Our university group studies how a powered leg should react when its wearer stumbles. For these experiments we need an above-knee prosthesis with a powered knee and a passive ankle. A powered ankle follows later on the same shank, so its place must be ready.

Staff with two sound legs try each controller first, kneeling on a bought crutch platform. Later, an amputee's own socket must fit the same joint. The leg is used indoors on a treadmill, between handrails and in a fall harness, so the supply and computer may stand beside it. We must know the torque at the knee itself, not infer it from motor current, and shocks from the floor must not go straight into the drive.

Our own machine shop mills and turns. One machinist makes everything, and there is no money for moulds or dies.

| Need | Target or limit |
|---|---|
| Number | 2 a year |
| Wearer | 80 kg; 1,000 N on the foot when walking |
| Knee torque | 170 N m for catching a stumble; 110 N m every day |
| Knee speed | 600 degrees/s |
| Knee travel | straight to at least 80 degrees |
| Give at the knee at 170 N m | at most 6 degrees each way |
| Ankle | at least 15 degrees toes up; no hard stop with 1,000 N on the toe's edge |
| Height, top of joint to floor | at most 510 mm |
| Width across the knee, without cables | at most 140 mm |
| Mass with crutch | 6.2 kg |
| Supply | 48 V |
| Shaking | 0.04 g²/Hz |
| Upper joint | standard prosthetic pyramid, four M6 on a 36 mm square |
| Crutch platform | 48 mm square boss with a 36 x 28 mm opening, 25 mm deep |
| Later ankle drive | 76 mm spigot, six M3 on an 86 mm circle |
| Cost | about 20,000 euros a leg |

---

### What a walking wearer puts into the leg

The foot takes 1,000 N. I let it reach 131 mm ahead of the ankle, so the worst case there is 131 N m. The knee needs 170 N m for a stumble, 110 N m daily, and 600 degrees/s, which is 100 rpm.

### A drive inside a 140 mm knee

A ball screw behind the knee is the first candidate. On a 50 mm lever it pushes 3.4 kN. With a 7 mm lead the motor turns at 4,500 rpm and needs 4.2 N m at mid-travel, but 6.2 N m at the ends, where the lever shrinks. It would also fill the space kept for the ankle drive.

I choose a frameless motor, 85 x 13 mm, beside a size 25 strain wave reducer in one barrel. At 50 to 1 the motor turns at 5,000 rpm of its 5,800; at 100 to 1 it would need 10,000. Its peak of 4.5 N m gives 4.5 x 50 x 0.76 = 171 N m, taking 76% efficiency. The reducer is rated for 51 N m lasting, 127 repeated and 242 momentary, so 170 N m is for rare events only.

Eight M4 screws on a 15 mm radius join the flexspline to its hub. At 6.5 kN each, bare metal with a friction of 0.15 grips 117 N m. A diamond-coated shim with 0.4 raises that to 312 N m. The hub runs in a preloaded crossed roller bearing, clamped at both rings.

### Feeling torque through a spring

A load cell would measure torque but pass every shock on. Coil springs on a 60 mm lever would carry 2.8 kN over 6 mm each way, in guides whose rubbing falsifies the reading. A leaf in front of the shank has no guides.

The leaf acts 184 mm below the knee, so it carries 170 / 0.184 = 924 N. It is a glass-epoxy bar, 50 x 8 mm and 160 mm free. At 41 GPa its tip bends 14.4 mm, which is 4.5 degrees at the knee; a 7 mm bar would give 6.7. The root sees 148 N m / 533 mm³ = 277 MPa. The cost aim decides its form: a tapered carbon leaf needs a mould, while this bar is bought and cut. It is clamped without holes, and a 44 mm pinned link lets its end shift as it bends.

The near arm carries the torque to a cross plate that holds the leaf. The far arm has a waist 4.5 mm high, so it pulls and pushes but follows the plate's twist and spares the hub's bearing. One absolute ring encoder reads the leaf's deflection, another the knee angle.

### Keeping the wearer's weight off the gears

The shank hangs on two thin-section bearings of its own, round the drive. Weight and leaf force at right angles make 1.36 kN, or 0.68 kN a bearing when the load is central, against a rating of 4.9 kN.

Two cheeks join these bearings to a milled frame, whose 96 mm disc has the 76 mm seat for the ankle drive. The near cheek carries both encoder scales, so two hardened dowels, reamed through cheek and frame together, leave it no play.

Polyurethane pads end the knee's travel at -5 and 90 degrees. At 170 N m on a 52 mm lever they take about 9 MPa.

### An ankle that pushes back one way

A bought carbon foot has no ankle axis to drive later. A spring on a 30 mm lever at the ankle would need 280 N/mm for 250 N m/rad. I put it 69 mm behind the axis, where a standard die spring of 53 N/mm does the same: 53 x 69² = 252 N m/rad. It hangs in a fork under the frame, and two chains pull it when the toes rise and fold when they fall. At full stroke it gives 53 x 25.6 = 1,360 N. A rocker shares this, about 690 N a chain against 950 allowed.

The chains also relieve the 19 x 13 mm carbon tube. At 16 degrees they take 70 of the 131 N m, so the tube bends with 61 N m / 526 mm³ = 116 MPa. That 61 N m goes through a polyurethane bumper, which joins in from 8 degrees: 2.8 kN on 16 x 25 mm, or 7 MPa. A latex band lifts the toes in swing.

### Holding on to a plastic crutch

An aluminium post fills the platform's opening. Two M8 clamp the moulding between the post's shoulder and an 8 mm backing plate, so no thread is in plastic. At 16 kN each they press it with 2 x 16 kN / 1,296 mm² = 25 MPa. 170 N m takes about 12 off at the edge, so the joint stays shut as long as half the grip is left. Two M6 at 8 kN each would give only those 12 MPa, with no reserve. Whether plate and moulding bear the 25 MPa, and how much of it the plastic's creep takes away, has to be tested.

### Two legs a year from bar and plate

Most structural pieces are 7075-T6 aluminium, milled or turned from stock; castings would need patterns. Seats that must agree are cut in one set-up where one side reaches them. The housing's gear register is cut from the other side, and must run true to the rotor's bearing within 0.03 mm. Cross holes are made in simple jigs. The frame's hollows are roughed in steps and finished with a ball mill. Chain and trunnion pins are 420 stainless, pads and sole are cut from sheet, and the spring's sleeve is turned acetal. Motor, reducer, bearings, encoders, pyramid and crutch are bought.

### Tethers, and stopping without power

Drive and computer stand beside the treadmill. Two tethers lock on sockets beside the platform, on the far side. The motor's contacts carry 73 A and the plugs in its leads 45 A; the drive gives 20 A lasting and 47 A rms for 2 s. Clips and ties take the cables' pull, and the ankle's cable bows out to stay slack with the toes down.

A contactor in the cabinet shorts the motor's phases through resistors when the drive or supply fails. I estimate that the knee then stops from full speed within 26 degrees, still to be tested.

### Building and servicing

The motor side comes first, with a guide rod keeping the magnets off the stator. The output side is built apart, greased and slid in. Then follow cheeks and frame, arms, tube, link and leaf, foot, and the spring with its chains. Four set screws part leg and crutch; the socket panel, held by two M5 screws, comes off with the leg's cables, once the tie that holds the long cable to the platform is cut. One screw frees the heel spring.

### Check against the brief

- **Number:** no piece needs a mould or die; the machinist's hours for two legs have to be worked out.
- **Wearer, 1,000 N:** to be tested; shank bearings and chains stay within their ratings, but the tube's 116 MPa must still be set against its maker's strength.
- **170 N m:** to be tested; it rests on 76% efficiency, and on the plastic crutch keeping half of its screws' grip.
- **110 N m daily:** to be tested; the reducer allows 127 repeated, but the motor must give 2.9 N m, twice its lasting 1.43, so its heat allows this (1.43 / 2.9)², or a quarter, of the time. The share your trials need must be worked out.
- **600 degrees/s:** met only between 25 and 60 degrees; over the last 30 degrees toward a pad the controller slows the knee to 200. Is that range enough for you?
- **Knee travel:** met, -5 to 90 degrees. At 90 the heel spring clears the crutch by an estimated 18 mm.
- **Give:** the leaf takes 4.5 of the 6 degrees; what reducer, arms and cross plate add is still to be calculated.
- **Torque reading, shocks:** the leaf lies between floor and drive, and its encoder reads the torque; the reading needs calibrating, and the shock left at the reducer measuring.
- **Ankle:** travel met, 20 degrees. With 1,000 N on the toe's edge I estimate 16 degrees, to be tested.
- **Height:** met, 89 + 320 + 50 = 459 mm.
- **Width:** met, 123.5 mm over the screw heads.
- **Mass:** missed; I estimate 6.9 kg. The frame is hollowed already, and I see no cheap way to save 0.7 kg: may the leg weigh 6.9 kg, plus the contactor below?
- **48 V:** met; the motor is wound for it, and needs 5,000 of its 5,800 rpm.
- **Shaking:** to be tested, with the contactor on the leg, which must not drop out; every screw gets thread lock.
- **Pyramid, crutch, ankle drive:** met in size: four M6 on 36 mm, a 35.9 x 27.9 mm spigot, a 76 mm seat with six M3 holes on 86 mm. The drive must match the holes' uneven angles.
- **Cost:** not costed. Stock bar, the bought leaf and the standard die spring serve it; prices and shop hours must be added up before release.

Two weak spots stay open. The knee has no holding brake and yields without power, hence rails and harness: do these suffice, or must I add a brake? The heel spring uses 25.6 mm, its whole catalogue stroke, at the toes-up stop; either its life there proves long enough by calculation, or the stop must come before 20 degrees.

A third I don't accept: if the motor's tether is unplugged, nothing brakes the knee. The contactor and its resistors must move onto the leg, between motor and socket, and close when the tether parts. For that the coil must be fed through the same plug, which needs two contacts more than its three for the phases; the added weight has to be worked out.

### A knee that can still fold unbraked

The model that follows has no contactor on the leg yet. Nobody may kneel on it until that is added, and both it and the crutch joint are tested; the mass needs the contactor's weight, then your answer.

design.py (build123d, millimetres) builds the pieces and their assembly, and ends with product, the parts list, where each made piece names the folder of its shop programs. Its other words: bodies: what moves as one, the first standing still; joins: how the copies of a body hold; joints: a tree, each at 0 in the pose drawn; after: joints that move first; flexible: thin and springy; stops: copies that meet at the end of a range; loops: pins that close a linkage; couples: gears, screws, belts and cables; springs: their two ends; cables: drawn only; order: each copy with the way it comes from, and how far; show: about six seconds of the product at work; stands: false if it is held, hung or bolted down; mounted: what a wall, door or bench holds; flexes: a piece that bends as the hinge; slings: cloth or cord fast to two bodies; bends: pressed aside as the other moves; carries: the load of its use; yearly: how many are made in a year; spec: the ratings, loads, sizes and flows of such a product; drives: what moves each axis; unit: two parts of one bought reducer or screw; tolerances: datums, sizes and fits that matter, by piece. Part 1 of 4:

FILE: design.py
import math

from build123d import *


# Above-knee research prosthesis in its first stage: a series elastic knee and a passive, sprung ankle.
# Each link has a frame of its own: x to the rear, y up the link, z along the joint axes toward the near (left) side.

KNEE_HIGH = 395
THIGH_LEAN, SHANK_LEAN = 15, 50
KNEE_BEND = SHANK_LEAN - THIGH_LEAN
SHANK_LENGTH = 320
EXTENSION, FLEXION = -5, 90  # knee stops: the shank lands on the housing's shoulder before the heel spring reaches the crutch
TOES_UP, TOES_DOWN = 20, 45  # ankle stops
LEAF_BEND = 7.7  # slope of the leaf's tip at 170 N m, which winds the knee up by 4.5 degrees

# Shop standards
PITCH = {2: 0.4, 3: 0.5, 4: 0.7, 5: 0.8, 6: 1, 8: 1.25}
CLEAR = {2: 2.4, 3: 3.4, 4: 4.5, 5: 5.5, 6: 6.6, 8: 9}
COUNTERBORE = {3: 6.5, 4: 7.5, 5: 9.5, 6: 11}
LEAD_IN, BLEND, SLIP, PRESS = 0.5, 5, 0.03, 0.03
DOWEL, DOWEL_TIGHT, DOWEL_LOOSE = 4, 3.98, 4.1
HARD_DOWEL, HARD_DOWEL_TIGHT = (5, 20), 4.98  # ISO 8734

# Strain wave reducer, high-torque cup set 25, 50 to 1
GEAR_OD = 85  # circular spline outer diameter, h7
GEAR_W = 10  # circular spline width
GEAR_PCD = 75  # its bolt circle
GEAR_N = 12  # its holes: ten screws of class 12.9 and two spring pins
GEAR_HOLE = 4.5  # its screw holes
GEAR_L = 37  # length over all
GEAR_PD = 63.5  # pitch diameter of the teeth
GEAR_BOSS = 40  # output boss diameter
GEAR_BORE = 20  # output boss bore, H7
GEAR_BPCD = 30  # output bolt circle
GEAR_BN = 8  # output screws
GEAR_BHOLE = 4.5  # output screw holes
GEAR_P = 5.2  # how far the input hub stands above the circular spline
GEAR_HUB = 25.1  # input hub diameter
GEAR_SHAFT = 11  # motor shaft bore, H7
GEAR_KEY = 4  # keyway width
GEAR_KH = 1.8  # keyway depth in the hub
GEAR_SET = 4  # set screw holes in the hub, two at 90 degrees; the key and the end screw do their work
RATIO, SPLINE_SEAT = 50, 9
GEAR_PIN, GEAR_PIN_HOLE = (GEAR_HOLE, 22), (4.7, 5)  # the pins hold the circular spline on its cover, and find two holes in the housing
KEY_LONG, KEY_DEEP, KEY_EDGE = 10, 2.5, 0.2
SPLINE_BACK = SPLINE_SEAT - GEAR_W
WAVE_END = SPLINE_BACK - GEAR_P
CUP_FACE = WAVE_END + GEAR_L
CUP_INSIDE = CUP_FACE - 0.084 * GEAR_PD
CUP_RING_THICK, END_WASHER = 2.5, (4.3, 16, 1.2)
SHIM = 0.15  # friction shim: with it the eight M4 of the flexspline grip 310 N m, without it 120
HUB_FACE = CUP_FACE + SHIM

# Frameless motor 85 x 13
STATOR_D, STATOR_BORE, STACK, STATOR_SEAT = 85, 63, 13, -15.5
COIL_D, COIL_BORE, COIL_HIGH, SLOTS = 80.6, 65.6, 5.5, 18
ROTOR_D, ROTOR_BORE, ROTOR_OVER, POLES = 61.8, 51, 2, 20
LEAD_D, LEAD_PITCH, LEAD_ANGLE, HALL_D, HALL_TURN = 2.6, 4.4, 135, 2.4, -80
STATOR_FIT = STATOR_D + 0.05  # room for the adhesive
STATOR_END = STATOR_SEAT - STACK
COIL_END = STATOR_END - COIL_HIGH
LEAD_PLACES = [(k - 1.5) * LEAD_PITCH for k in range(4)]  # three phases and the Hall cable

# Bearings: bore, outside, width
ROTOR_BEARING = (17, 26, 5)
OUTPUT_BEARING, OUTPUT_SHOULDERS = (40, 51, 5), (42.5, 47)  # crossed rollers; how far what bears on the inner and on the outer ring may reach
ARM_BEARING = (40, 52, 7)
SHANK_BEARING = (63.5, 76.2, 6.35)
ANKLE_BEARING = (15, 28, 7)
WAVE_WASHER = (21.4, 25.6, 1.4)
ARM_SEAT, SHANK_SEAT, ANKLE_SEAT = ARM_BEARING[1] - PRESS, SHANK_BEARING[1] - PRESS, ANKLE_BEARING[1] - 0.025
# Inner rings slide on with a retaining compound of medium strength, so that no press force goes through the balls and a puller frees them.
ROTOR_JOURNAL, ARM_JOURNAL, SHANK_JOURNAL, ANKLE_JOURNAL = (size[0] - SLIP for size in (ROTOR_BEARING, ARM_BEARING, SHANK_BEARING, ANKLE_BEARING))
ROTOR_NEAR, ROTOR_FAR = -8.5, -38.3  # near faces of the rotor's bearings
BEARING_END = ROTOR_NEAR - ROTOR_BEARING[2]
OUTPUT_Z, IDLER_Z = 35, -48.5  # inner faces of the spring arms' bearings
OUTPUT_END, OUTPUT_JOURNAL = OUTPUT_Z + OUTPUT_BEARING[2], OUTPUT_BEARING[0] - 0.01
NEAR_Z, FAR_Z = 35.5, -41.5  # inner faces of the shank's bearings

# Knee housing
BARREL_R, HOUSING_NEAR, HOUSING_FAR = 47, 26, -38
RIB_CIRCLE, RIB_R, RIBS = 46.25, 4.25, 8
ODD_RIB = 10  # one rib stands out of step, clear of the shoulder, so the end cap fits one way only
TOP_Y, TOP_HALF, WINDOW, WINDOW_Y = 66, 30, (22, 11), 55.5
WEB_BACK, WEB_BOSS_D, COIL_ROOM_D, CUP_ROOM_D, WAVE_ROOM_D = -9, 39, 82.6, 65.2, 27
KEEPER_CIRCLE, KEEPER_WASHER = 16, (3.2, 9, 0.8)  # three washers keep each rotor bearing in its seat
NOTCH_WIDE, NOTCH_DEEP, GROMMET_THICK, GROMMET_GRIP = 20, 5.6, 3, 0.3
LEAD_Z = HOUSING_FAR + NOTCH_DEEP / 2
EAR_ANGLE, EAR_REACH, EAR_HALF, EAR_THICK = 145, 55, 21, 10
LUG_REACH = 56  # stop faces, along the shank
SHOULDER_NOSE, SHOULDER_POCKET, SHOULDER_POCKET_AT = 3, (18, 10.5, 6), (36.5, 42)
TOP_DIMPLES = [(-21, 55), (16, 55), (29, 53), (48, 34)]

# Gear cover, end cap, hub and rotor shaft
COVER_FLANGE, COVER_BARREL_D, COVER_END = 8, 67.5, 43.5
# Both rings of the output bearing are clamped, so the hub holds the flexspline square: at 170 N m its teeth move less than 0.02 off centre.
RETAINER_D, RETAINER_LOW, RETAINER_THICK, RETAINER_NIP, RETAINER_CIRCLE = 64.6, 31.5, 2.5, 0.1, 28.5
NUT_THREAD, NUT_D, NUT_HOLE, NUT_CIRCLE, RING_GAP = (39, 0.75), 46.4, 2, 21.3, 0.4  # the nut's holes take a pin wrench
HUB_SEAL, HUB_LAND_D, HUB_GROOVE, HUB_SEAL_FLOOR, HUB_RELIEF_D = (45, 1), 46.8, 1.3, 45.3, 37.9  # an O-ring keeps the grease behind the open bearing
COVER_ROOM_END = RETAINER_LOW + RETAINER_THICK + RETAINER_NIP
SEAL, SEAL_GROOVE = (67, 1), (1.2, 0.8)  # an O-ring on each face of the circular spline, inside its screws: bore, cord; groove width, depth
SEAL_D = sum(SEAL)
CAP_D, CAP_THICK, CAP_SPIGOT, CAP_SPIGOT_BORE = 102, 3, 2, 81.5
ARM_SHOULDER_D, ARM_LIP_D, SHANK_LIP_D = 43.5, 49, 73
CHIP_ROOM_D, BOARD_ROOM_D, BOARD_SEAT, LID_THICK, LID_CIRCLE, LID_HOLE = 16, 30, -48.5, 2, 17.5, 5.5
LID_GROMMET = (3, 8, 1.2)  # bore, outside, lip
HUB_D, HUB_THICK, HUB_PILOT_D, HUB_PILOT, HUB_CIRCLE = 63, 6, 32, 4, 27.5
HUB_HOLE, HUB_HOLE_DEEP, HUB_PIN_HOLES = 11, 12, [(7, 9), (-7, -9)]
RING_D, RING_MOUTH_D, RING_THICK, RING_SINK = 65, 45, 5, 3
DRUM_FACE, DRUM_RIM_D, SHAFT_NECK_D, SHAFT_NOSE_D, SHAFT_END = -17, 54, 20, 10, -45.5
DRUM_HOLE, DRUM_CIRCLE, KEY_Z, SHAFT_THREAD, MAGNET = 11, 17, 1.5, 12, (6, 2.5)

# Spring arms, leaf and link
ARM_IN, ARM_THICK, ARM_TOP, ARM_LOW, ARM_END = 50, 8, 18, -24, -65
ARM_HUB_R, FAR_HUB_R, ARM_TAIL, ARM_TAIL_THICK = 38, 31, 47, 3
ARM_HOLE, ARM_CORNER_X, ARM_CORNER_R = (-43, -1), -35, 8
# The far arm only pulls and pushes: its waist follows the cross plate's twist, which leaves the output bearing 10 N m of tilt at the peak, a third of its static load.
WAIST, WAIST_X, WAIST_R = 4.5, -48, 3.5
ARM_RELIEF_X, ARM_RELIEF_GAP = -20, (1, 0.5)  # room for the spring's scale, round it and over it
CROSS_THICK, CROSS_OVER, CROSS_SCREWS_Y = 11, 1, (12.5, -3, -18.5)
LEAF_WIDE, LEAF_THICK, LEAF_LOW = 50, 8, -190
CLAMP_WIDE, CLAMP_THICK, CLAMP_SCREW_Z, CLAMP_SCREW_Y, CLAMP_GAP, CLAMP_SINK = 73, 7, 30.5, 14.5, 0.2, 2
CHANNEL_WIDE, CHANNEL_R = 52, 0.762  # the leaf's bed in the cross plate
CLAMP_PANEL, CLAMP_RIB, CLAMP_POCKET_DEEP = (46, 36), 3, 2.5
SHOE_HIGH, SHOE_WIDE, SHOE_THICK, SHOE_NOSE, STRAP_THICK, STRAP_SCREW_Z = 12, 68, 8, 6, 4, 29.5
LINK_Y, LINK_FRONT, LINK_REAR, LINK_HIGH, LINK_THICK = -184, -57, -13, 13, 4.8
LINK_LUG, LINK_BUSH = 19, (5, 7, 5, 11)  # half width of the lugs; bush: bore, outside, length, flange
WEB_X, WEB_SIZE, WEB_DOWELS = -38.5, (19, 10), 9
LINK_SHOULDER, PIVOT_WASHER = 50, (4.3, 12, 1)  # each pivot is one shoulder screw right through its lug, so no thread is bent
ARM_OUT = ARM_IN + ARM_THICK
ARM_MID = (ARM_TOP + ARM_LOW) / 2
LEAF_BACK = ARM_END - CROSS_THICK
LEAF_FRONT = LEAF_BACK - LEAF_THICK
LEAF_LIP = LEAF_THICK - CLAMP_GAP
LEAF_PIVOT = ARM_LOW + (LINK_Y - ARM_LOW) / 3  # a cantilever's tip swings about a third of its length
LINK_IN = LINK_LUG + 1.1  # the bush's flange and its end play

# Absolute ring encoders: scale bore, outside, width; read head depth, length, thickness
SPRING_SCALE, KNEE_SCALE = (70, 76, 5.5), (84, 90, 5.5)
HEAD, HEAD_GAP, HEAD_SCREW_IN, HEAD_SCREW_Y = (16, 40, 11), 0.5, 4, 16
SPRING_HEAD_Z = ARM_OUT - ARM_TAIL_THICK - HEAD[2]
SPRING_SCALE_Z = SPRING_HEAD_Z + (HEAD[2] - SPRING_SCALE[2]) / 2  # each scale runs on the centre line of its head
KNEE_SCALE_Z = HOUSING_NEAR + (HEAD[2] - KNEE_SCALE[2]) / 2

# Shank: cheeks, frame, socket, fork and tube
CHEEK_R, FAR_CHEEK_R, CHEEK_THICK, SPRING_STEP_BORE, SPRING_STEP_D = 44.5, 43, 8, 65, 73
CHEEK_IN, CHEEK_OUT = KNEE_SCALE_Z + KNEE_SCALE[2], NEAR_Z + CHEEK_THICK
CLEAR_R, CHEEK_LOW = 52.5, -72  # all that turns with the shank stays outside CLEAR_R
CHEEK_LUG = [(-14, -30), (-1, CHEEK_LOW), (18, CHEEK_LOW), (30, -58), (41, -17)]
# A stop pad's force returns through the cheeks: up to 82 N m on the near joint and 72 on the far one. M6 of class 12.9, drawn to 13 kN (15 N m), hold 98 and 128 N m by friction.
NEAR_SCREWS, NEAR_DOWELS = [(-18, -56), (6, -65), (18, -56)], [(-8.5, -60.5), (17, -66)]
FAR_SCREWS = [(-18, -58), (-7, -65), (7, -65), (18, -58)]  # no dowels: its bearing places the far cheek
CHEEK_GRIP, CHEEK_THREAD, CHEEK_FOOT_LOW = 16, 15.5, -62  # a low foot widens the near lug to the front
FRAME_HALF, NECK_HALF, FRAME_LOW, FRAME_FOOT_HALF = 22, 26, -161, 27
DISC_Y, DISC_R, DISC_THICK, NECK_STEP = -112, 48, 7, -2
SCOOP_R, SCOOP_FLAT = 18, 1
UPPER_SCOOP, LOWER_SCOOP = [(25, -94), (58, -67)], [(30, -123), (63, -97), (48, -160)]
NECK_SCOOP = [(-24, -81), (-24, -90)]
OVALS = [(0, -129, 15, 11, 90), (9, -142, 13, 9, 55), (-9, -142, 13, 9, 125), (16.5, -153.5, 11, 8, 20), (-16.5, -153.5, 11, 8, 160)]
OVAL_DEEP = 14
SEAT_D, SEAT_DEEP, SEAT_CIRCLE, SEAT_ANGLES = 76, 3, 43, (-30, 5, 40, 140, 175, 210)  # seat for the later ankle actuator
KNEE_PAD, PAD_Y, PAD_SINK, PAD_R = (10, 38, 6), -52, 2, 3.5  # polyurethane, 90 Shore A, in pockets: 2.7 MPa at the rated torque, 9 at the peak
STOP_X = NECK_HALF - PAD_SINK + KNEE_PAD[2]
TUBE_D, TUBE_BORE, TUBE_SEAT, TUBE_PILOT = 19, 13, 19.1, 2
TUBE_PIN, SOCKET_PIN_Y, YOKE_PIN_Y = (3, 24), -183, 23  # a spring pin through each end keeps the ankle's axis parallel to the knee's
SOCKET_THICK, SOCKET_FRONT, SOCKET_REAR, COLLAR_D, COLLAR_LOW, SOCKET_LUG = 14, -27, 24, 25, -190, 10
COLLAR_BAND, COLLAR_BAND_TOP, COLLAR_BAND_BORE = (0.61, 6), -180.5, COLLAR_D + 0.04  # a spring band, bonded on the collar, keeps the tube's pin in
COLLAR_BAND_ARC, COLLAR_BAND_FREE = 208, 15  # it is rolled so many degrees further than it sits
SOCKET_NECK_X = (-17, -9)  # ahead of this the socket is no wider than its lug, and the link plates swing past it
SOCKET_SCREWS = [(-22.5, -12), (17.5, -16), (0, 17.5)]  # x, z: clear of the frame's scoops and pockets
FORK_FLARE, FORK_ROOT, FORK_END, FORK_IN, FORK_OUT, FORK_R = 36, 46, 78, 22.3, 30, 8
FORK_THICK, FORK_MID = FORK_OUT - FORK_IN, (FORK_IN + FORK_OUT) / 2
FORK_Y = FRAME_LOW - SOCKET_THICK / 2

# Heel spring: heights run up from the trunnions
HEEL_X, HEEL_Y = 69, 25  # chain pin on the foot
CAGE_D, CAGE_BORE, CAGE_TOP, CAGE_FLOOR, CAGE_END = 37, 32, 8, -51, -56
CAGE_EAR, CAGE_EAR_D, CAGE_EAR_OUT, CAGE_EAR_LOW = 16, 44, 21, -14
TRUNNION_D, TRUNNION_BUSH, TRUNNION_SET = 6, (6, 8, 6, 12), 6  # bush: bore, outside, length, flange; length of the set screw
SLEEVE_D, SLEEVE_TOP, SLEEVE_LOW = 41, -16, -44
SPRING_D, SPRING_WIRE, SPRING_COILS = 31.2, (6.8, 3.3), 9  # die spring ISO 10243 for a 32 hole and a 16 rod; 53 N/mm give the ankle 250 N m/rad
SPRING_FITTED, SPRING_TRAVEL = 63.6, 25.2  # free length 64; to find room for it, spring and cap stand 8 above the fork
SPRING_CAP_THICK, SPRING_CAP_R, SPRING_GUIDE_D, ROD_D, ROD_THREAD, ROD_BUSH = 2.5, 0.8, 16, 8, 11.5, (8, 10, 5.5, 15)
EYE_D, EYE_LONG, PIN_D, PIN_HOLE, PIN_HEAD = 11, 12, 5, 5.1, (9, 2)
# A rocker on the plunger's eye shares the pull between the chains, though they differ by 2.5 in length: 690 N each at full stroke, and the rod is not bent.
ROCKER_D, ROCKER_HIGH, ROCKER_HALF, ROCKER_END, ROCKER_HOLE, ROCKER_THREAD, ROCKER_TILT = 20, 9, 9.5, 14.5, 12.5, 5, 6
CHAIN_WIRE, CHAIN_PITCH, CHAIN_WIDE, CHAIN_LINKS = 3, 14, 11.4, 5
EYE_SPREAD, HEEL_SPREAD = 12, 22  # both pins lie across the leg, and each strand pulls close to an ear
SPACER_D, CLIP = 8, (4, 9, 0.7)  # E-clip: groove, outside, thickness
SPRING_TOP = CAGE_FLOOR + SPRING_FITTED
ROD_END = CAGE_FLOOR + SPRING_TRAVEL
EYE_TOP = CAGE_END - 1
CHAIN_DROP = math.sqrt((CHAIN_LINKS * CHAIN_PITCH - PIN_D - 0.15) ** 2 - (HEEL_SPREAD - EYE_SPREAD) ** 2)
HEEL_DROP = HEEL_Y - SHANK_LENGTH - FORK_Y
EYE_Z = HEEL_DROP + CHAIN_DROP

# Ankle and foot
YOKE_HALF, YOKE_TOP, YOKE_HUB_R, YOKE_BOSS_D, YOKE_SOCKET = 12.5, 36, 14, 19, 26
AXLE_COLLAR = (18, 1)  # places the axle and the near bearing; the far bearing has as much end room
ANKLE_IN, PLATE_THICK, PLATE_R, PLATE_TOP, PLATE_EAR_R = 23, 5, 28, 33, 8
PLATE_BACK = [(58, 12), (36, -5), (30, -34)]  # the hollow rear edge
PLATE_BOSS_R, PLATE_RELIEF_D, PLATE_HOLE, PLATE_SCREWS_X = 21, 22, 12, (-19, 22)
FOOT_TOE, FOOT_HEEL, FOOT_HALF, FOOT_TOP, FOOT_THICK, FOOT_CORNER, SOLE_THICK = -131, 62, 27, -34, 11, 10, 5
FOOT_PANEL, FOOT_PANEL_X, FOOT_RIB, FOOT_POCKET_DEEP = (54, 45), -92, 4, 7
HEEL_PAD, HEEL_PAD_X, END_PAD, TIE_X, TIE = (10, 18, 4), 15, (9, 36, 2), -96, (4.8, 1.3)
# From 8 degrees toes up a bumper of polyurethane, 90 Shore A, helps the heel spring: together they hold 1000 N on the toe's edge (131 N m) at 16 degrees, and 200 N m at 20.
BUMPER, BUMPER_X, BUMPER_STEP, BUMPER_RIM = (16, 25, 10), -22, 6, 3  # it sits in a raised seat on the foot plate
BUMPER_FLAT, BUMPER_SQUEEZE = 15, 1.5  # the angle at which the yoke's lobe lies flat on it, and how far it is pressed in then
SWITCH_D, SWITCH_THICK, SWITCHES = 18, 0.5, [(-117, 0), (47, 90)]  # x, and the way its tail points
TAIL_WIDE, TAIL_REACH, TAIL_BEND, TAIL_HOLE = 6.4, 14, 2.5, 8  # the tail lies in a channel and rises through a hole beside the disc
# The toe band runs round the yoke's collar, over two horns, under two pins and round the front of a lug on the foot: it bears only on round faces, and passes outside the yoke's lobe.
BAND_D, BAND_COLLAR_D, HORN, HORN_D = 5, 24.5, (-8, 27), 8
BAND_LUG, BAND_LUG_R, BAND_PIN_X, BAND_PIN_HIGH, BAND_PIN_LONG = (10, 34, 11.5), 4, -57, 7.5, 16  # a pin is pressed half its length into each end of the lug
YOKE_SHOULDER = HORN[1] + HORN_D / 2 + 0.2
POT_D, POT_LONG, POT_EAR, POT_FLANGE = 16, 11, 17, 2.5
HEEL_CLIP = (37, 14)  # x, z of its screw
FOOT_LOW = FOOT_TOP - FOOT_THICK
PLATE_OUT, PLATE_LOW = FOOT_HALF + PLATE_THICK, FOOT_LOW - 1

# Prosthetic pyramid and receiver: four M6 on a 36 mm square, four M8 set screws
ADAPTER_SQUARE, ADAPTER_BASE, ADAPTER_THICK, DOME_D, DOME_HIGH = 36, 52, 5, 37, 6
PYRAMID_NECK, PYRAMID_HIGH, PYRAMID_SLOPE, SET_SCREW_UP = 13, 12, 8, 6
RECEIVER_D, RECEIVER_BORE, RECEIVER_LOW, RECEIVER_FLANGE, RECEIVER_TOP = 36, 27, 75, (54, 7), 95
PYRAMID_LOW = TOP_Y + ADAPTER_THICK + DOME_HIGH

# Kneeling crutch, bought; a made post takes the place of its lower leg
PLATFORM_SIDE = [(-108, 174, 12), (-108, 134, 12), (-80, 120, 20), (-23, 117, 0), (-23, 109, 0), (198, 109, 8), (208, 122, 8), (192, 173, 6)]
PLATFORM_END = [(18, 100, 0), (20, 110, 0), (62, 132, 10), (62, 180, 0)]
PLATFORM_WALL, PLATFORM_FLOOR, PLATFORM_SEAM, CUSHION_THICK, CUSHION_X = 4, 134, (-5, 1), 18, (-102, 192)
POST, POST_TOP, SPIGOT, SPIGOT_PLAY, SPIGOT_SHORT = 48, PLATFORM_SIDE[4][1], (36, 28), 0.1, 1  # the spigot ends short of the top of the crutch's leg socket
BACKING, BACKING_SCREW_X = (70, 50, 8), 11  # lies on the tray's floor, under the cushion
CALF_STRAP, KNEE_STRAP = (124, 0, 58, 86), (-48, -40, 36, 138)  # x, lean, width, height
STRAP_LOW, WEBBING, BUCKLE_X, STRAP_END_WIDE = 158, 3, 119, 22
CALF_END, KNEE_END = (46, [(10, -2), (34, 9), (62, 7), (92, -28), (116, -95), (114, -150)]), (0, [(4, -2), (20, 11), (42, 7), (60, 13)]) # loose ends, from the strap's top: turn, path
NOSE_X, UPRIGHT, UPRIGHT_AT, UPRIGHT_LEAN = (-134, -104), (19, 22, 320), (-120, 140, 42), -11  # thigh frame: two tubes rise from the platform's nose
FOAM_D, FOAM_SPAN, THIGH_STRAP = 34, (90, 320), (280, 50, 165, 80)  # strap: height on the tubes, width, reach, the thigh's radius

# Boards and plugs
BOARD_THICK, ROTOR_BOARD_D, ROTOR_BOARD_SCREW = 1.6, 29, 11
IMU_BOARD, IMU_BOARD_Y, IMU_SCREW, IMU_SPACER = (58, 21), 63, (25, 57), 3
PLUG, PLUG_AT, PLUG_ANGLE = (41, 8), (-93, 86), 120
FLOOR_PLUG, FLOOR_PLUG_AT = (24, 9), (-260, 70)
PANEL_THICK, PANEL_FOOT, PANEL_SCREW_Z, PANEL_Z, PANEL_HALF = 6, 12, 9, 88, 21  # socket panel on the post, beside the platform's far wall
SIGNAL_Y, POWER_Y, PANEL_HOLE, PANEL_PITCH = 117, 160, 30, 29.4  # cut-out and screws of shell size 20, MIL-DTL-26482 and MIL-DTL-5015
RECEPTACLE_BODY, RECEPTACLE_BARREL, RECEPTACLE_CLAMP, RECEPTACLE_FLANGE = (28.6, 22), (31.8, 18), (20, 36, 13), (38, 3)  # across, long; the clamp's bore
SADDLE, SADDLE_X, CORD_D = (13, 1.8), -62, 4  # tie mount of the long cable: base, height
P_CLIP, HEEL_BUNDLE, KNEE_BUNDLE = (10, 1.2, 8), 4, 6  # width, band, screw from the cable's side; what each clip holds
KNEE_CLIP_AT = (31, 4)  # its screw: down the shoulder's slope, z
SMALL_TIE, FORK_TIE_X = (2.5, 1), 57
RED_PLUG, RED_PLUG_AT, RED_TIE_AT, RED_TIE_IN = (18, 6), 31, 37, 3.5  # from the top of the cheek's rear edge
TOE_PLUG, TOE_PLUG_AT, TOE_PLUG_ANGLE = (12, 6), (-4.5, -50.5), -35  # on the face of the cheek's lug


def polar(radius, angle):
    return radius * math.cos(math.radians(angle)), radius * math.sin(math.radians(angle))


def circle_of(radius, count, start=0):
    return [polar(radius, start + 360 * k / count) for k in range(count)]


def swung(point, angle):
    return tuple(Vector(*point).rotate(Axis.Z, angle))[:2]


SPLINE_SCREWS = circle_of(GEAR_PCD / 2, GEAR_N)
GEAR_PINS = SPLINE_SCREWS[::GEAR_N // 2]
GEAR_SCREWS = [p for p in SPLINE_SCREWS if p not in GEAR_PINS]
CUP_SCREWS = circle_of(GEAR_BPCD / 2, GEAR_BN)
RIB_PLACES = [polar(RIB_CIRCLE, ODD_RIB)] + circle_of(RIB_CIRCLE, RIBS, 180 / RIBS)[1:]
KEEPER_PLACES = circle_of(KEEPER_CIRCLE, 3, 90)
RETAINER_SCREWS = circle_of(RETAINER_CIRCLE, 8)
LID_SCREWS = circle_of(LID_CIRCLE, 3)
ROTOR_BOARD_SCREWS = circle_of(ROTOR_BOARD_SCREW, 2)
HUB_SCREWS, HUB_DOWELS = circle_of(HUB_CIRCLE, 12), [polar(HUB_CIRCLE, 15)]
IMU_SCREWS = [(side * IMU_SCREW[0], IMU_SCREW[1]) for side in (-1, 1)]
ADAPTER_SCREWS = circle_of(ADAPTER_SQUARE / math.sqrt(2), 4, 45)
SPRING_HEAD_SCREWS = [(SPRING_SCALE[1] / 2 + HEAD_GAP + HEAD_SCREW_IN, side * HEAD_SCREW_Y) for side in (-1, 1)]
KNEE_HEAD_SCREWS = [(KNEE_SCALE[1] / 2 + HEAD_GAP + HEAD_SCREW_IN, side * HEAD_SCREW_Y) for side in (-1, 1)]
CROSS_SCREWS = [(side * (ARM_IN + ARM_THICK / 2), y - ARM_MID) for side in (-1, 1) for y in CROSS_SCREWS_Y]
CLAMP_SCREWS = [(a * CLAMP_SCREW_Z, b * CLAMP_SCREW_Y) for a in (-1, 1) for b in (-1, 1)]
LINK_PIVOTS = [(side * (LINK_REAR - LINK_FRONT) / 2, 0) for side in (-1, 1)]
LINK_MID = (LINK_FRONT + LINK_REAR) / 2
PLATE_SCREWS = [(x, FOOT_TOP - FOOT_THICK / 2) for x in PLATE_SCREWS_X]
BACKING_SCREWS = [(side * BACKING_SCREW_X, 0) for side in (-1, 1)]
PANEL_SCREWS = [(side * PANEL_SCREW_Z, (RECEIVER_TOP + POST_TOP) / 2) for side in (-1, 1)]
RECEPTACLE_SCREWS = circle_of(PANEL_PITCH / math.sqrt(2), 4, 45)

DOWN, UP = (Align.CENTER, Align.CENTER, Align.MAX), (Align.CENTER, Align.CENTER, Align.MIN)
FLIP, SIDES = Rot(180, 0, 0), ((1, "+z"), (-1, "-z"))
FACING = {"+x": Rot(0, 90, 0), "-x": Rot(0, -90, 0), "+y": Rot(-90, 0, 0), "-y": Rot(90, 0, 0), "+z": Rot(0, 0, 0), "-z": FLIP}


def outline(points):
    """A polygon; a third number rounds that corner."""
    corners = [Vector(p[0], p[1]) for p in points]
    turning = sum(a.cross(b).Z for a, b in zip(corners, corners[1:] + corners[:1]))
    face = Face(Wire.make_polygon(corners if turning > 0 else corners[::-1]))
    for corner, point in zip(corners, points):
        if len(point) > 2 and point[2]:
            face = face.fillet_2d(point[2], [face.vertices().sort_by_distance(corner)[0]])
    return face


def section(points):
    """The half section of a turned piece, from (diameter, z) pairs; a third number chamfers that corner."""
    return Face(Wire.make_polygon([(r, 0, z) for r, z in chamfered(points)]))


def chamfered(points):
    flat, out = [Vector(p[0] / 2, p[1]) for p in points], []
    for k, (point, corner) in enumerate(zip(points, flat)):
        ends = [flat[k - 1], flat[(k + 1) % len(flat)]]
        out += [corner + (end - corner).normalized() * point[2] for end in ends] if len(point) > 2 else [corner]
    return [(p.X, p.Y) for p in out]


def tube_section(bore, outside, low, high, edge=0):
    extra = (edge,) if edge else ()
    return section([(bore, low, *extra), (outside, low, *extra), (outside, high, *extra), (bore, high, *extra)])


def hollow_corners(sketch):
    """The sharp inside corners of an outline."""
    face = sketch.faces()[0]
    around = lambda v: sum(face.is_inside(Vector(v) + Vector(*p)) for p in circle_of(0.05, 36, 5))
    return [v for v in face.outer_wire().vertices() if around(v) > 19]


def panel_pockets(size, rib, corner):
    """The four triangles between the rim of a panel and its crossed ribs."""
    w, h = size[0] / 2, size[1] / 2
    dx, dy = rib / 2 * math.hypot(w, h) / h, rib / 2 * math.hypot(w, h) / w
    ends = [[(s * dx, 0), (s * w, h - dy), (s * w, dy - h)] for s in (-1, 1)] + [[(0, s * dy), (w - dx, s * h), (dx - w, s * h)] for s in (-1, 1)]
    return [outline([(*p, corner) for p in triangle]) for triangle in ends]


def places(points, z, facing="+z"):
    return [Pos(x, y, z) * FACING[facing] for x, y in points]


def spot(x, y, z, facing):
    return Pos(x, y, z) * FACING[facing]


def bored(*points):
    """Takes a turned hollow out, down from each current location."""
    add(Solid.revolve(section([(0, points[0][1]), *points, (0, points[-1][1])][: len(points) + 1 + bool(points[-1][0])]), 360, Axis.Z), mode=Mode.SUBTRACT)


def hole(d, deep):
    bored((d, 0), (d, -deep))


def drilled(d, deep):
    bored((d, 0), (d, -deep), (0, -deep - 0.3 * d))


def tapped(d, deep):
    core, end = d - PITCH[d], deep + 2 * PITCH[d]
    bored((d, 0), (d, -deep), (core, -deep), (core, -end), (0, -end - 0.3 * core))


def counterbored(d, sink, deep):
    bored((COUNTERBORE[d], 0), (COUNTERBORE[d], -sink), (CLEAR[d], -sink), (CLEAR[d], -deep))


def countersunk(d, deep):
    bored((2.24 * d, 0), (CLEAR[d], (CLEAR[d] - 2.24 * d) / 2), (CLEAR[d], -deep))


def seat(d, deep, lead=LEAD_IN):
    bored((d + 2 * lead, 0), (d, -lead), (d, -deep))


def seal_groove(low):
    wide, deep = SEAL_GROOVE
    add(Solid.revolve(tube_section(SEAL_D - wide, SEAL_D + wide, low, low + deep), 360, Axis.Z), mode=Mode.SUBTRACT)


# ---------------------------------------------------------------- thigh side

SHOULDER = [swung(p, FLEXION) for p in [(STOP_X + SHOULDER_NOSE, -LUG_REACH - 1), (STOP_X, -LUG_REACH - 1), (STOP_X, -25)]]
SLOPE = (Vector(SHOULDER[0]) - Vector(TOP_HALF, TOP_Y)).normalized()
KNEE_CLIP_SEAT = Plane(Vector(TOP_HALF, TOP_Y, KNEE_CLIP_AT[1]) + SLOPE * KNEE_CLIP_AT[0], (0, 0, -1), Vector(0, 0, 1).cross(SLOPE))


def make_knee_housing():
    extension_lug = [swung(p, EXTENSION) for p in [(-STOP_X, -25), (-STOP_X, -LUG_REACH), (-STOP_X - 5, 3 - LUG_REACH)]] + [polar(BARREL_R - 1, 200)]
    top_block = [(-TOP_HALF, 25), (-TOP_HALF, TOP_Y, 2), (TOP_HALF, TOP_Y, 2), (*SHOULDER[0], 2), *SHOULDER[1:]]
    ear = [(*swung((x, y), EAR_ANGLE), r) for x, y, r in [(30, -30, 0), (EAR_REACH, -30, 0), (EAR_REACH, EAR_HALF, 4), (30, EAR_HALF, 0)]]
    layers = [(HOUSING_FAR, -HOUSING_NEAR, [extension_lug]), (-HOUSING_NEAR, HOUSING_NEAR - EAR_THICK, [extension_lug, top_block]), (HOUSING_NEAR - EAR_THICK, HOUSING_NEAR, [extension_lug, top_block, ear])]
    with BuildPart() as housing:
        for low, high, lugs in layers:
            with BuildSketch(Plane.XY.offset(low)) as layer:
                Circle(BARREL_R)
                with Locations([p for p in RIB_PLACES if top_block not in lugs or p[1] < 40]):
                    Circle(RIB_R)
                for lug in lugs:
                    add(outline(lug))
                fillet(hollow_corners(layer.sketch_local), BLEND)
            extrude(amount=high - low)
        # gear side, bearing seat and motor side
        bored((GEAR_OD + 2, HOUSING_NEAR), (GEAR_OD, HOUSING_NEAR - 1), (GEAR_OD, SPLINE_BACK), (CUP_ROOM_D, SPLINE_BACK), (CUP_ROOM_D, SPLINE_BACK - 1),
              (WAVE_ROOM_D, SPLINE_BACK - 1), (WAVE_ROOM_D, ROTOR_NEAR + 1.5), (ROTOR_BEARING[1] - 2.5, ROTOR_NEAR + 1.5), (ROTOR_BEARING[1] - 2.5, ROTOR_NEAR),
              (ROTOR_BEARING[1], ROTOR_NEAR), (ROTOR_BEARING[1], BEARING_END + 0.3), (ROTOR_BEARING[1] + 0.6, BEARING_END), (WEB_BOSS_D, BEARING_END), (WEB_BOSS_D, WEB_BACK),
              (COIL_ROOM_D, WEB_BACK), (COIL_ROOM_D, STATOR_SEAT), (STATOR_FIT, STATOR_SEAT), (STATOR_FIT, HOUSING_FAR + LEAD_IN), (STATOR_FIT + 2 * LEAD_IN, HOUSING_FAR))
        seal_groove(SPLINE_BACK - SEAL_GROOVE[1])
        with BuildSketch(Plane.XY.offset(-HOUSING_NEAR)):  # window under the pyramid
            with Locations((0, WINDOW_Y)):
                SlotOverall(*WINDOW)
        extrude(amount=2 * HOUSING_NEAR, mode=Mode.SUBTRACT)
        with BuildSketch(Plane.XY.offset(HOUSING_NEAR)):
            with Locations(SHOULDER_POCKET_AT):
                SlotOverall(*SHOULDER_POCKET[:2], rotation=math.degrees(math.atan2(SLOPE.Y, SLOPE.X)))
        extrude(amount=-SHOULDER_POCKET[2], mode=Mode.SUBTRACT)
        with Locations(Rot(0, 0, LEAD_ANGLE) * Pos(BARREL_R, 0, HOUSING_FAR)):  # way out for the motor's leads
            Box(20, NOTCH_WIDE, NOTCH_DEEP, align=UP, mode=Mode.SUBTRACT)
        with Locations(places(GEAR_SCREWS, SPLINE_BACK)):
            hole(4, SPLINE_BACK - WEB_BACK)
        with Locations(places(GEAR_PINS, SPLINE_BACK)):
            drilled(*GEAR_PIN_HOLE)
        with Locations(KNEE_CLIP_SEAT.location):
            tapped(4, 7)
        with Locations(places(KEEPER_PLACES, BEARING_END, "-z")):
            tapped(3, 5.5)
        with Locations(places(RIB_PLACES, HOUSING_FAR, "-z")):
            tapped(3, 8)
        with Locations(places(IMU_SCREWS, -HOUSING_NEAR, "-z")):
            tapped(3, 7)
        with Locations(places([swung(p, EAR_ANGLE) for p in KNEE_HEAD_SCREWS], HOUSING_NEAR)):
            tapped(3, 6.5)
        with Locations(places(TOP_DIMPLES, HOUSING_NEAR)):
            drilled(CLEAR[3], 2.5)
        with Locations([spot(x, TOP_Y, z, "+y") for x, z in ADAPTER_SCREWS]):  # four-hole prosthetic adapter
            tapped(6, 13)
    return housing.part


COVER_OUTSIDE = [(GEAR_OD - SLIP, SPLINE_SEAT, LEAD_IN), (GEAR_OD - SLIP, SPLINE_SEAT + COVER_FLANGE, LEAD_IN), (COVER_BARREL_D, SPLINE_SEAT + COVER_FLANGE),
                 (COVER_BARREL_D, NEAR_Z), (SHANK_JOURNAL, NEAR_Z), (SHANK_JOURNAL, COVER_END, LEAD_IN)]
COVER_INSIDE = [(OUTPUT_SHOULDERS[1], COVER_END, LEAD_IN), (OUTPUT_SHOULDERS[1], OUTPUT_END), (OUTPUT_BEARING[1], OUTPUT_END), (OUTPUT_BEARING[1], COVER_ROOM_END, 0.3),
                (CUP_ROOM_D, COVER_ROOM_END, LEAD_IN), (CUP_ROOM_D, SPLINE_SEAT)]


def make_gear_cover():
    with BuildPart() as cover:
        revolve(section(COVER_OUTSIDE + COVER_INSIDE), Axis.Z)
        seal_groove(SPLINE_SEAT)
        with Locations(places(SPLINE_SCREWS, SPLINE_SEAT + COVER_FLANGE)):
            hole(CLEAR[4], COVER_FLANGE)
        with Locations(places(RETAINER_SCREWS, COVER_END)):
            hole(3, COVER_END - COVER_ROOM_END)
    return cover.part


def make_bearing_retainer():  # its spigot presses the output bearing's outer ring against the cover's lip
    bore, spigot, top = OUTPUT_SHOULDERS[1], OUTPUT_BEARING[1] - 0.1, RETAINER_LOW + RETAINER_THICK
    with BuildPart() as retainer:
        revolve(section([(bore, RETAINER_LOW), (RETAINER_D, RETAINER_LOW), (RETAINER_D, top, LEAD_IN), (spigot, top), (spigot, OUTPUT_Z, 0.3), (bore, OUTPUT_Z)]), Axis.Z)
        with Locations(places(RETAINER_SCREWS, RETAINER_LOW, "-z")):
            countersunk(3, RETAINER_THICK)
    return retainer.part


CAP_BACK, CAP_END = HOUSING_FAR - CAP_THICK, IDLER_Z - ARM_BEARING[2]
WASHER_SEAT = ROTOR_FAR - ROTOR_BEARING[2] - WAVE_WASHER[2]


def make_end_cap():  # the shank's far bearing has no shoulder here: it is bonded where the far cheek places it
    with BuildPart() as cap:
        revolve(section([(CAP_SPIGOT_BORE, HOUSING_FAR + CAP_SPIGOT), (STATOR_FIT - SLIP, HOUSING_FAR + CAP_SPIGOT, LEAD_IN), (STATOR_FIT - SLIP, HOUSING_FAR), (CAP_D, HOUSING_FAR),
                         (CAP_D, CAP_BACK), (SHANK_JOURNAL, CAP_BACK), (SHANK_JOURNAL, IDLER_Z + 0.5, LEAD_IN),
                         (ARM_SHOULDER_D, IDLER_Z + 0.5), (ARM_SHOULDER_D, IDLER_Z), (ARM_JOURNAL, IDLER_Z), (ARM_JOURNAL, CAP_END, 0.3), (BOARD_ROOM_D, CAP_END), (BOARD_ROOM_D, BOARD_SEAT),
                         (CHIP_ROOM_D, BOARD_SEAT), (CHIP_ROOM_D, WASHER_SEAT), (ROTOR_BEARING[1], WASHER_SEAT), (ROTOR_BEARING[1], HOUSING_FAR, LEAD_IN), (CAP_SPIGOT_BORE, HOUSING_FAR)]), Axis.Z)
        with Locations(Rot(0, 0, LEAD_ANGLE) * Pos(STATOR_D / 2, 0, HOUSING_FAR)):  # the leads pass the spigot
            Box(12, NOTCH_WIDE, CAP_SPIGOT, align=UP, mode=Mode.SUBTRACT)
        with Locations(places(RIB_PLACES, CAP_BACK, "-z")):
            countersunk(3, CAP_THICK)
        with Locations(places(KEEPER_PLACES, HOUSING_FAR)):  # the preloaded bearing floats 0.3 behind its washers
            tapped(3, 5.5)
        with Locations(places(LID_SCREWS, CAP_END, "-z")):
            tapped(2, 4)
        with Locations(places(ROTOR_BOARD_SCREWS, BOARD_SEAT, "-z")):
            hole(2, WASHER_SEAT - BOARD_SEAT)
    return cap.part


def make_encoder_lid():
    with BuildPart() as lid:
        revolve(section([(LID_HOLE, 0), (ARM_SHOULDER_D, 0), (ARM_SHOULDER_D, LID_THICK, LEAD_IN), (LID_HOLE, LID_THICK)]), Axis.Z)
        with Locations(places(LID_SCREWS, LID_THICK)):
            hole(CLEAR[2], LID_THICK)
    return lid.part


DRUM_END = STATOR_END - ROTOR_OVER
SHAFT_PROFILE = [(0, SPLINE_SEAT - 0.2), (GEAR_SHAFT - 0.02, SPLINE_SEAT - 0.2, LEAD_IN), (GEAR_SHAFT - 0.02, WAVE_END - 0.3), (ROTOR_JOURNAL, WAVE_END - 0.3, LEAD_IN),
                 (ROTOR_JOURNAL, BEARING_END), (SHAFT_NECK_D, BEARING_END), (SHAFT_NECK_D, DRUM_FACE), (ROTOR_BORE - SLIP, DRUM_FACE, LEAD_IN),
                 (ROTOR_BORE - SLIP, DRUM_END), (DRUM_RIM_D, DRUM_END), (DRUM_RIM_D, DRUM_END - 1), (SHAFT_NECK_D, DRUM_END - 1), (SHAFT_NECK_D, ROTOR_FAR), (ROTOR_JOURNAL, ROTOR_FAR),
                 (ROTOR_JOURNAL, ROTOR_FAR - ROTOR_BEARING[2], LEAD_IN), (SHAFT_NOSE_D, ROTOR_FAR - ROTOR_BEARING[2]), (SHAFT_NOSE_D, SHAFT_END), (0, SHAFT_END)]


def make_rotor_shaft():  # in one piece, so that the magnet runs true
    with BuildPart() as shaft:
        revolve(section(SHAFT_PROFILE), Axis.Z)
        with Locations(places(circle_of(DRUM_CIRCLE, 6), DRUM_FACE)):
            hole(DRUM_HOLE, DRUM_FACE - DRUM_END + 1)
        with Locations(spot(0, 0, SHAFT_PROFILE[0][1], "+z")):
            tapped(4, SHAFT_THREAD)
        with Locations(spot(0, 0, SHAFT_END, "-z")):
            hole(MAGNET[0] + 0.1, MAGNET[1])
        with BuildSketch(Plane.XZ.offset(KEY_DEEP - GEAR_SHAFT / 2)):  # keyway DIN 6885, P9
            with Locations((0, KEY_Z)):
                SlotOverall(KEY_LONG + 0.1, GEAR_KEY - 0.02, rotation=90)
        extrude(amount=-GEAR_KEY, mode=Mode.SUBTRACT)
    return shaft.part


def make_ring(bore, outside, long, edge=0):
    with BuildPart() as ring:
        revolve(tube_section(bore, outside, 0, long, edge), Axis.Z)
    return ring.part


def make_rotor_spacer():
    return make_ring(ROTOR_BEARING[0] + 0.1, SHAFT_NECK_D, WAVE_END - ROTOR_NEAR)


def make_lead_grommet():
    with BuildPart() as grommet:
        with BuildSketch():
            Rectangle(NOTCH_WIDE, NOTCH_DEEP)
            with Locations([(x, 0) for x in LEAD_PLACES]):
                Circle((LEAD_D - GROMMET_GRIP) / 2, mode=Mode.SUBTRACT)
        extrude(amount=GROMMET_THICK)
    return grommet.part


def make_rotor_board():  # magnetic angle sensor for commutation
    with BuildPart() as board:
        with BuildSketch():
            Circle(ROTOR_BOARD_D / 2)
            with Locations(ROTOR_BOARD_SCREWS):
                Circle(1.1, mode=Mode.SUBTRACT)
        extrude(amount=BOARD_THICK)
    return board.part


IMU_HOLES = [(x, y - IMU_BOARD_Y) for x, y in IMU_SCREWS]


def make_thigh_board():  # inertial sensor and the foot switches' inputs
    with BuildPart() as board:
        with BuildSketch():
            RectangleRounded(*IMU_BOARD, 2)
            with Locations(IMU_HOLES):
                Circle(1.6, mode=Mode.SUBTRACT)
        extrude(amount=BOARD_THICK)
    return board.part


def make_crutch_post():  # z runs up from the receiver
    high, top = POST_TOP - RECEIVER_TOP, PLATFORM_FLOOR - SPIGOT_SHORT - RECEIVER_TOP
    with BuildPart() as post:
        with BuildSketch():
            RectangleRounded(POST, POST, 4)
        extrude(amount=high)
        with BuildSketch(Plane.XY.offset(high)):
            RectangleRounded(SPIGOT[0] - SPIGOT_PLAY, SPIGOT[1] - SPIGOT_PLAY, 4)
        extrude(amount=top - high)
        with Locations(places(ADAPTER_SCREWS, high)):  # four-hole prosthetic adapter
            hole(6, high)
        with Locations(places(BACKING_SCREWS, top)):
            tapped(8, 18)
        with Locations([spot(POST / 2, z, y - RECEIVER_TOP, "+x") for z, y in PANEL_SCREWS]):
            tapped(5, 11.5)
    return post.part


# Two M8 of class 10.9, drawn to 16 kN (24 N m), clamp the platform between this plate and the post's shoulder with 25 MPa: twice what 170 N m takes off, which leaves half for the plastic's creep.
def make_backing_plate():
    with BuildPart() as plate:
        with BuildSketch():
            RectangleRounded(*BACKING[:2], 10)
        extrude(amount=BACKING[2])
        with Locations(places(BACKING_SCREWS, BACKING[2])):
            countersunk(8, BACKING[2])
    return plate.part


def make_socket_panel():  # x runs toward the far side
    low, high = (PANEL_SCREWS[0][1] + side * PANEL_FOOT / 2 for side in (-1, 1))
    inner, outer, top = PANEL_Z - PANEL_HALF, PANEL_Z + PANEL_HALF, POWER_Y + PANEL_HALF
    with BuildPart() as panel:
        extrude(outline([(-POST / 2, low, 3), (outer, low, 6), (outer, top, 6), (inner, top, 6), (inner, PLATFORM_END[2][1] - 2, 10), (POST / 2, high, 10), (-POST / 2, high, 3)]), PANEL_THICK)
        with Locations(places(PANEL_SCREWS, PANEL_THICK)):
            hole(CLEAR[5], PANEL_THICK)
        with Locations(places([(PANEL_Z, y) for y in (SIGNAL_Y, POWER_Y)], PANEL_THICK)):
            hole(PANEL_HOLE, PANEL_THICK)
            with Locations(RECEPTACLE_SCREWS):
                hole(3, PANEL_THICK)
    return panel.part


# ---------------------------------------------------------------- spring arm

HUB_BACK = ARM_IN - HUB_THICK
HUB_SEAL_Z, NUT_THREAD_END = (OUTPUT_END + COVER_END) / 2, OUTPUT_Z + RING_GAP - HUB_GROOVE
HUB_GROOVES = [(HUB_SEAL_FLOOR, HUB_SEAL_Z - HUB_GROOVE / 2), (HUB_RELIEF_D, NUT_THREAD_END)]  # floor, low side: for the O-ring, and the thread's relief
HUB_PROFILE = [(0, ARM_IN + HUB_PILOT), (HUB_PILOT_D - SLIP, ARM_IN + HUB_PILOT, LEAD_IN), (HUB_PILOT_D - SLIP, ARM_IN), (HUB_D, ARM_IN), (HUB_D, HUB_BACK, LEAD_IN), (HUB_LAND_D, HUB_BACK),
               (HUB_LAND_D, OUTPUT_END + RING_GAP), (OUTPUT_SHOULDERS[0], OUTPUT_END + RING_GAP), (OUTPUT_SHOULDERS[0], OUTPUT_END), (OUTPUT_JOURNAL, OUTPUT_END),
               (OUTPUT_JOURNAL, OUTPUT_Z + RING_GAP, 0.3), (NUT_THREAD[0], OUTPUT_Z + RING_GAP), (NUT_THREAD[0], HUB_FACE, LEAD_IN), (GEAR_BORE - 0.02, HUB_FACE),
               (GEAR_BORE - 0.02, CUP_FACE - HUB_PILOT, LEAD_IN), (0, CUP_FACE - HUB_PILOT)]

def make_output_hub():
    with BuildPart() as hub:
        revolve(section(HUB_PROFILE), Axis.Z)
        for floor, low in HUB_GROOVES:
            revolve(tube_section(floor, HUB_D, low, low + HUB_GROOVE), Axis.Z, mode=Mode.SUBTRACT)
        with Locations(places(CUP_SCREWS, HUB_FACE, "-z")):
            tapped(4, 10)
        with Locations(places(HUB_SCREWS, ARM_IN)):
            hole(4, HUB_THICK)
        with Locations(places(HUB_DOWELS, ARM_IN)):
            hole(DOWEL_TIGHT, HUB_THICK)
        with Locations(spot(0, 0, ARM_IN + HUB_PILOT, "+z")):
            drilled(HUB_HOLE, HUB_HOLE_DEEP)
        with Locations(places(HUB_PIN_HOLES, ARM_IN + HUB_PILOT)):
            drilled(CLEAR[4], 4)
    return hub.part


NUT_OUTSIDE = [(NUT_D, RETAINER_LOW), (NUT_D, OUTPUT_Z - RING_GAP), (OUTPUT_SHOULDERS[0], OUTPUT_Z - RING_GAP), (OUTPUT_SHOULDERS[0], OUTPUT_Z)]


def make_hub_nut():  # draws the output bearing's inner ring against the hub's shoulder
    with BuildPart() as nut:
        revolve(section([(NUT_THREAD[0], RETAINER_LOW), *NUT_OUTSIDE, (NUT_THREAD[0], OUTPUT_Z)]), Axis.Z)
        with Locations(places(circle_of(NUT_CIRCLE, 4, 45), RETAINER_LOW, "-z")):
            drilled(NUT_HOLE, 2)
    return nut.part


def make_boss_ring(bore, thick):
    with BuildPart() as ring:
        revolve(tube_section(bore, GEAR_BOSS - 1, 0, thick), Axis.Z)
        with Locations(places(CUP_SCREWS, thick)):
            hole(CLEAR[4], thick)
    return ring.part


def make_cup_ring():  # spreads the screws' load over the flexspline's boss
    return make_boss_ring(GEAR_BORE, CUP_RING_THICK)


def make_hub_ring():
    with BuildPart() as ring:
        revolve(section([(HUB_PILOT_D, 0), (RING_D, 0), (RING_D, RING_THICK, LEAD_IN), (RING_MOUTH_D, RING_THICK), (HUB_PILOT_D, 1)]), Axis.Z)
        with Locations(places(HUB_SCREWS, RING_THICK)):
            counterbored(4, RING_SINK, RING_THICK)
    return ring.part


def make_near_arm():
    with BuildPart() as arm:
        with BuildSketch(Plane.XY.offset(ARM_IN)) as plan:
            Circle(ARM_HUB_R)
            add(outline([(ARM_END, ARM_LOW), (0, ARM_LOW), (0, ARM_TOP), (ARM_END, ARM_TOP)]))
            add(outline([(0, -30), (13, -35), (ARM_TAIL - 6, -27, 6), (ARM_TAIL, -20, 4), (ARM_TAIL, 22, 6), (20, 22), (0, 20)]))  # tail for the read head
            add(outline([(ARM_CORNER_X, 0), (ARM_CORNER_X, ARM_HUB_R, ARM_CORNER_R), (0, ARM_HUB_R), (0, 0)]))
            fillet(hollow_corners(plan.sketch_local), BLEND)
        extrude(amount=ARM_THICK)
        with Locations((SPRING_SCALE[1] / 2 - 0.5, 0, ARM_IN)):
            Box(20, 70, ARM_THICK - ARM_TAIL_THICK, align=(Align.MIN, Align.CENTER, Align.MIN), mode=Mode.SUBTRACT)
        with BuildSketch(Plane.XY.offset(ARM_IN)):
            Circle(SPRING_SCALE[1] / 2 + ARM_RELIEF_GAP[0])
            with Locations((ARM_RELIEF_X, 0)):
                Rectangle(2 * ARM_TAIL, 2 * ARM_TAIL, align=(Align.MIN, Align.CENTER))
            Circle(HUB_D / 2, mode=Mode.SUBTRACT)
        extrude(amount=SPRING_SCALE_Z + SPRING_SCALE[2] + ARM_RELIEF_GAP[1] - ARM_IN, mode=Mode.SUBTRACT)
        with Locations(spot(0, 0, ARM_IN, "-z")):
            seat(HUB_PILOT_D, ARM_THICK)
        with Locations(places(HUB_SCREWS, ARM_OUT)):
            hole(CLEAR[4], ARM_THICK)
        with Locations(places(HUB_DOWELS, ARM_OUT)):  # clocks the arm; the screws carry the torque
            hole(DOWEL_LOOSE, ARM_THICK)
        with Locations(places(SPRING_HEAD_SCREWS + [ARM_HOLE], ARM_OUT)):
            hole(CLEAR[3], ARM_THICK)
        with Locations([spot(ARM_END, y, ARM_IN + ARM_THICK / 2, "-x") for y in CROSS_SCREWS_Y]):
            tapped(5, 12.5)
    return arm.part


def make_far_arm():
    with BuildPart() as arm:
        with BuildSketch(Plane.XY.offset(-ARM_OUT)) as plan:
            Circle(FAR_HUB_R)
            add(outline([(ARM_END, ARM_LOW), (WAIST_X, ARM_LOW, BLEND), (WAIST_X, ARM_TOP, BLEND), (ARM_END, ARM_TOP)]))
            Rectangle(-WAIST_X, WAIST, align=(Align.MAX, Align.CENTER))
            fillet(hollow_corners(plan.sketch_local), WAIST_R)
        extrude(amount=ARM_THICK)
        with Locations(spot(0, 0, -ARM_IN, "+z")):
            seat(ARM_SEAT, -ARM_IN - CAP_END)
            hole(ARM_LIP_D, ARM_THICK)
        with Locations([spot(ARM_END, y, -ARM_IN - ARM_THICK / 2, "-x") for y in CROSS_SCREWS_Y]):
            tapped(5, 12.5)
    return arm.part


def make_cross_plate():  # carries the knee's whole torque from the near arm to the leaf: 46 MPa of shear at 170 N m where its threads are
    thick = CROSS_THICK + LEAF_LIP
    with BuildPart() as plate:
        with BuildSketch():
            RectangleRounded(2 * (ARM_OUT + CROSS_OVER), ARM_TOP - ARM_LOW, 2)
        extrude(amount=thick)
        with BuildSketch(Plane.XZ):
            with Locations((0, CROSS_THICK)):
                RectangleRounded(CHANNEL_WIDE, thick, CHANNEL_R, align=(Align.CENTER, Align.MIN))
        extrude(amount=ARM_TOP - ARM_LOW, both=True, mode=Mode.SUBTRACT)
        with Locations(places(CROSS_SCREWS, thick)):
            hole(CLEAR[5], thick)
        with Locations(places(CLAMP_SCREWS, thick)):
            tapped(5, 12)
    return plate.part


def make_leaf_clamp():
    with BuildPart() as clamp:
        with BuildSketch():
            RectangleRounded(CLAMP_WIDE, ARM_TOP - ARM_LOW, 4)
        extrude(amount=CLAMP_THICK)
        with BuildSketch(Plane.XY.offset(CLAMP_THICK)):
            add(panel_pockets(CLAMP_PANEL, CLAMP_RIB, 2))
        extrude(amount=-CLAMP_POCKET_DEEP, mode=Mode.SUBTRACT)
        with Locations(places(CLAMP_SCREWS, CLAMP_THICK)):
            counterbored(5, CLAMP_SINK, CLAMP_THICK)
    return clamp.part


def make_knee_leaf():
    with BuildPart() as leaf:
        Box(LEAF_THICK, ARM_TOP - LEAF_LOW, LEAF_WIDE, align=(Align.MIN, Align.MIN, Align.CENTER))
    return leaf.part


# ---------------------------------------------------------------- shank

def make_leaf_shoe():
    nose = LINK_FRONT - LEAF_BACK + SHOE_NOSE
    half = [(0, SHOE_WIDE / 2), (SHOE_THICK, SHOE_WIDE / 2, 2), (SHOE_THICK, LINK_LUG, 3.5), (nose, LINK_LUG, 1)]
    with BuildPart() as shoe:
        extrude(Pos(0, 0, -SHOE_HIGH / 2) * outline(half + [(x, -y, *r) for x, y, *r in half[::-1]]), SHOE_HIGH)
        with Locations([spot(0, side * STRAP_SCREW_Z, 0, "-x") for side in (-1, 1)]):
            hole(4, SHOE_THICK)
        with Locations(spot(LINK_FRONT - LEAF_BACK, LINK_LUG, 0, "+y")):
            hole(LINK_BUSH[0], 2 * LINK_LUG)
    return shoe.part


def make_leaf_strap():
    with BuildPart() as strap:
        with BuildSketch(Plane.XY.offset(-LEAF_LIP)):
            RectangleRounded(SHOE_WIDE, SHOE_HIGH, 2)
        extrude(amount=LEAF_LIP + STRAP_THICK)
        Box(LEAF_WIDE + 0.4, 2 * SHOE_HIGH, LEAF_LIP, align=DOWN, mode=Mode.SUBTRACT)
        with Locations(places([(side * STRAP_SCREW_Z, 0) for side in (-1, 1)], STRAP_THICK)):
            hole(CLEAR[4], LEAF_LIP + STRAP_THICK)
    return strap.part


WEB_PINS = [(side * WEB_DOWELS / 2, 0) for side in (-1, 1)]
LINK_DOWELS = [(x + WEB_X - LINK_MID, y) for x, y in WEB_PINS]


def make_link_plate():
    with BuildPart() as plate:
        with BuildSketch():
            SlotCenterToCenter(LINK_REAR - LINK_FRONT, LINK_HIGH)
        extrude(amount=LINK_THICK)
        with Locations(places(LINK_PIVOTS, 0, "-z")):
            seat(LINK_BUSH[1], LINK_THICK, 0.3)
        with Locations(places(LINK_DOWELS, 0, "-z")):
            hole(DOWEL_LOOSE, 3)
    return plate.part


def make_link_web():
    with BuildPart() as web:
        with BuildSketch(Plane.XY.offset(-LINK_IN)):
            RectangleRounded(*WEB_SIZE, 2)
        extrude(amount=2 * LINK_IN)
        with Locations(places(WEB_PINS, LINK_IN) + places(WEB_PINS, -LINK_IN, "-z")):
            drilled(DOWEL_TIGHT, 8.5)
    return web.part


CHEEK_EDGE = Plane((*CHEEK_LUG[4], (CHEEK_IN + CHEEK_OUT) / 2), Vector(CHEEK_LUG[3]) - Vector(CHEEK_LUG[4]), (0, 0, 1)).location
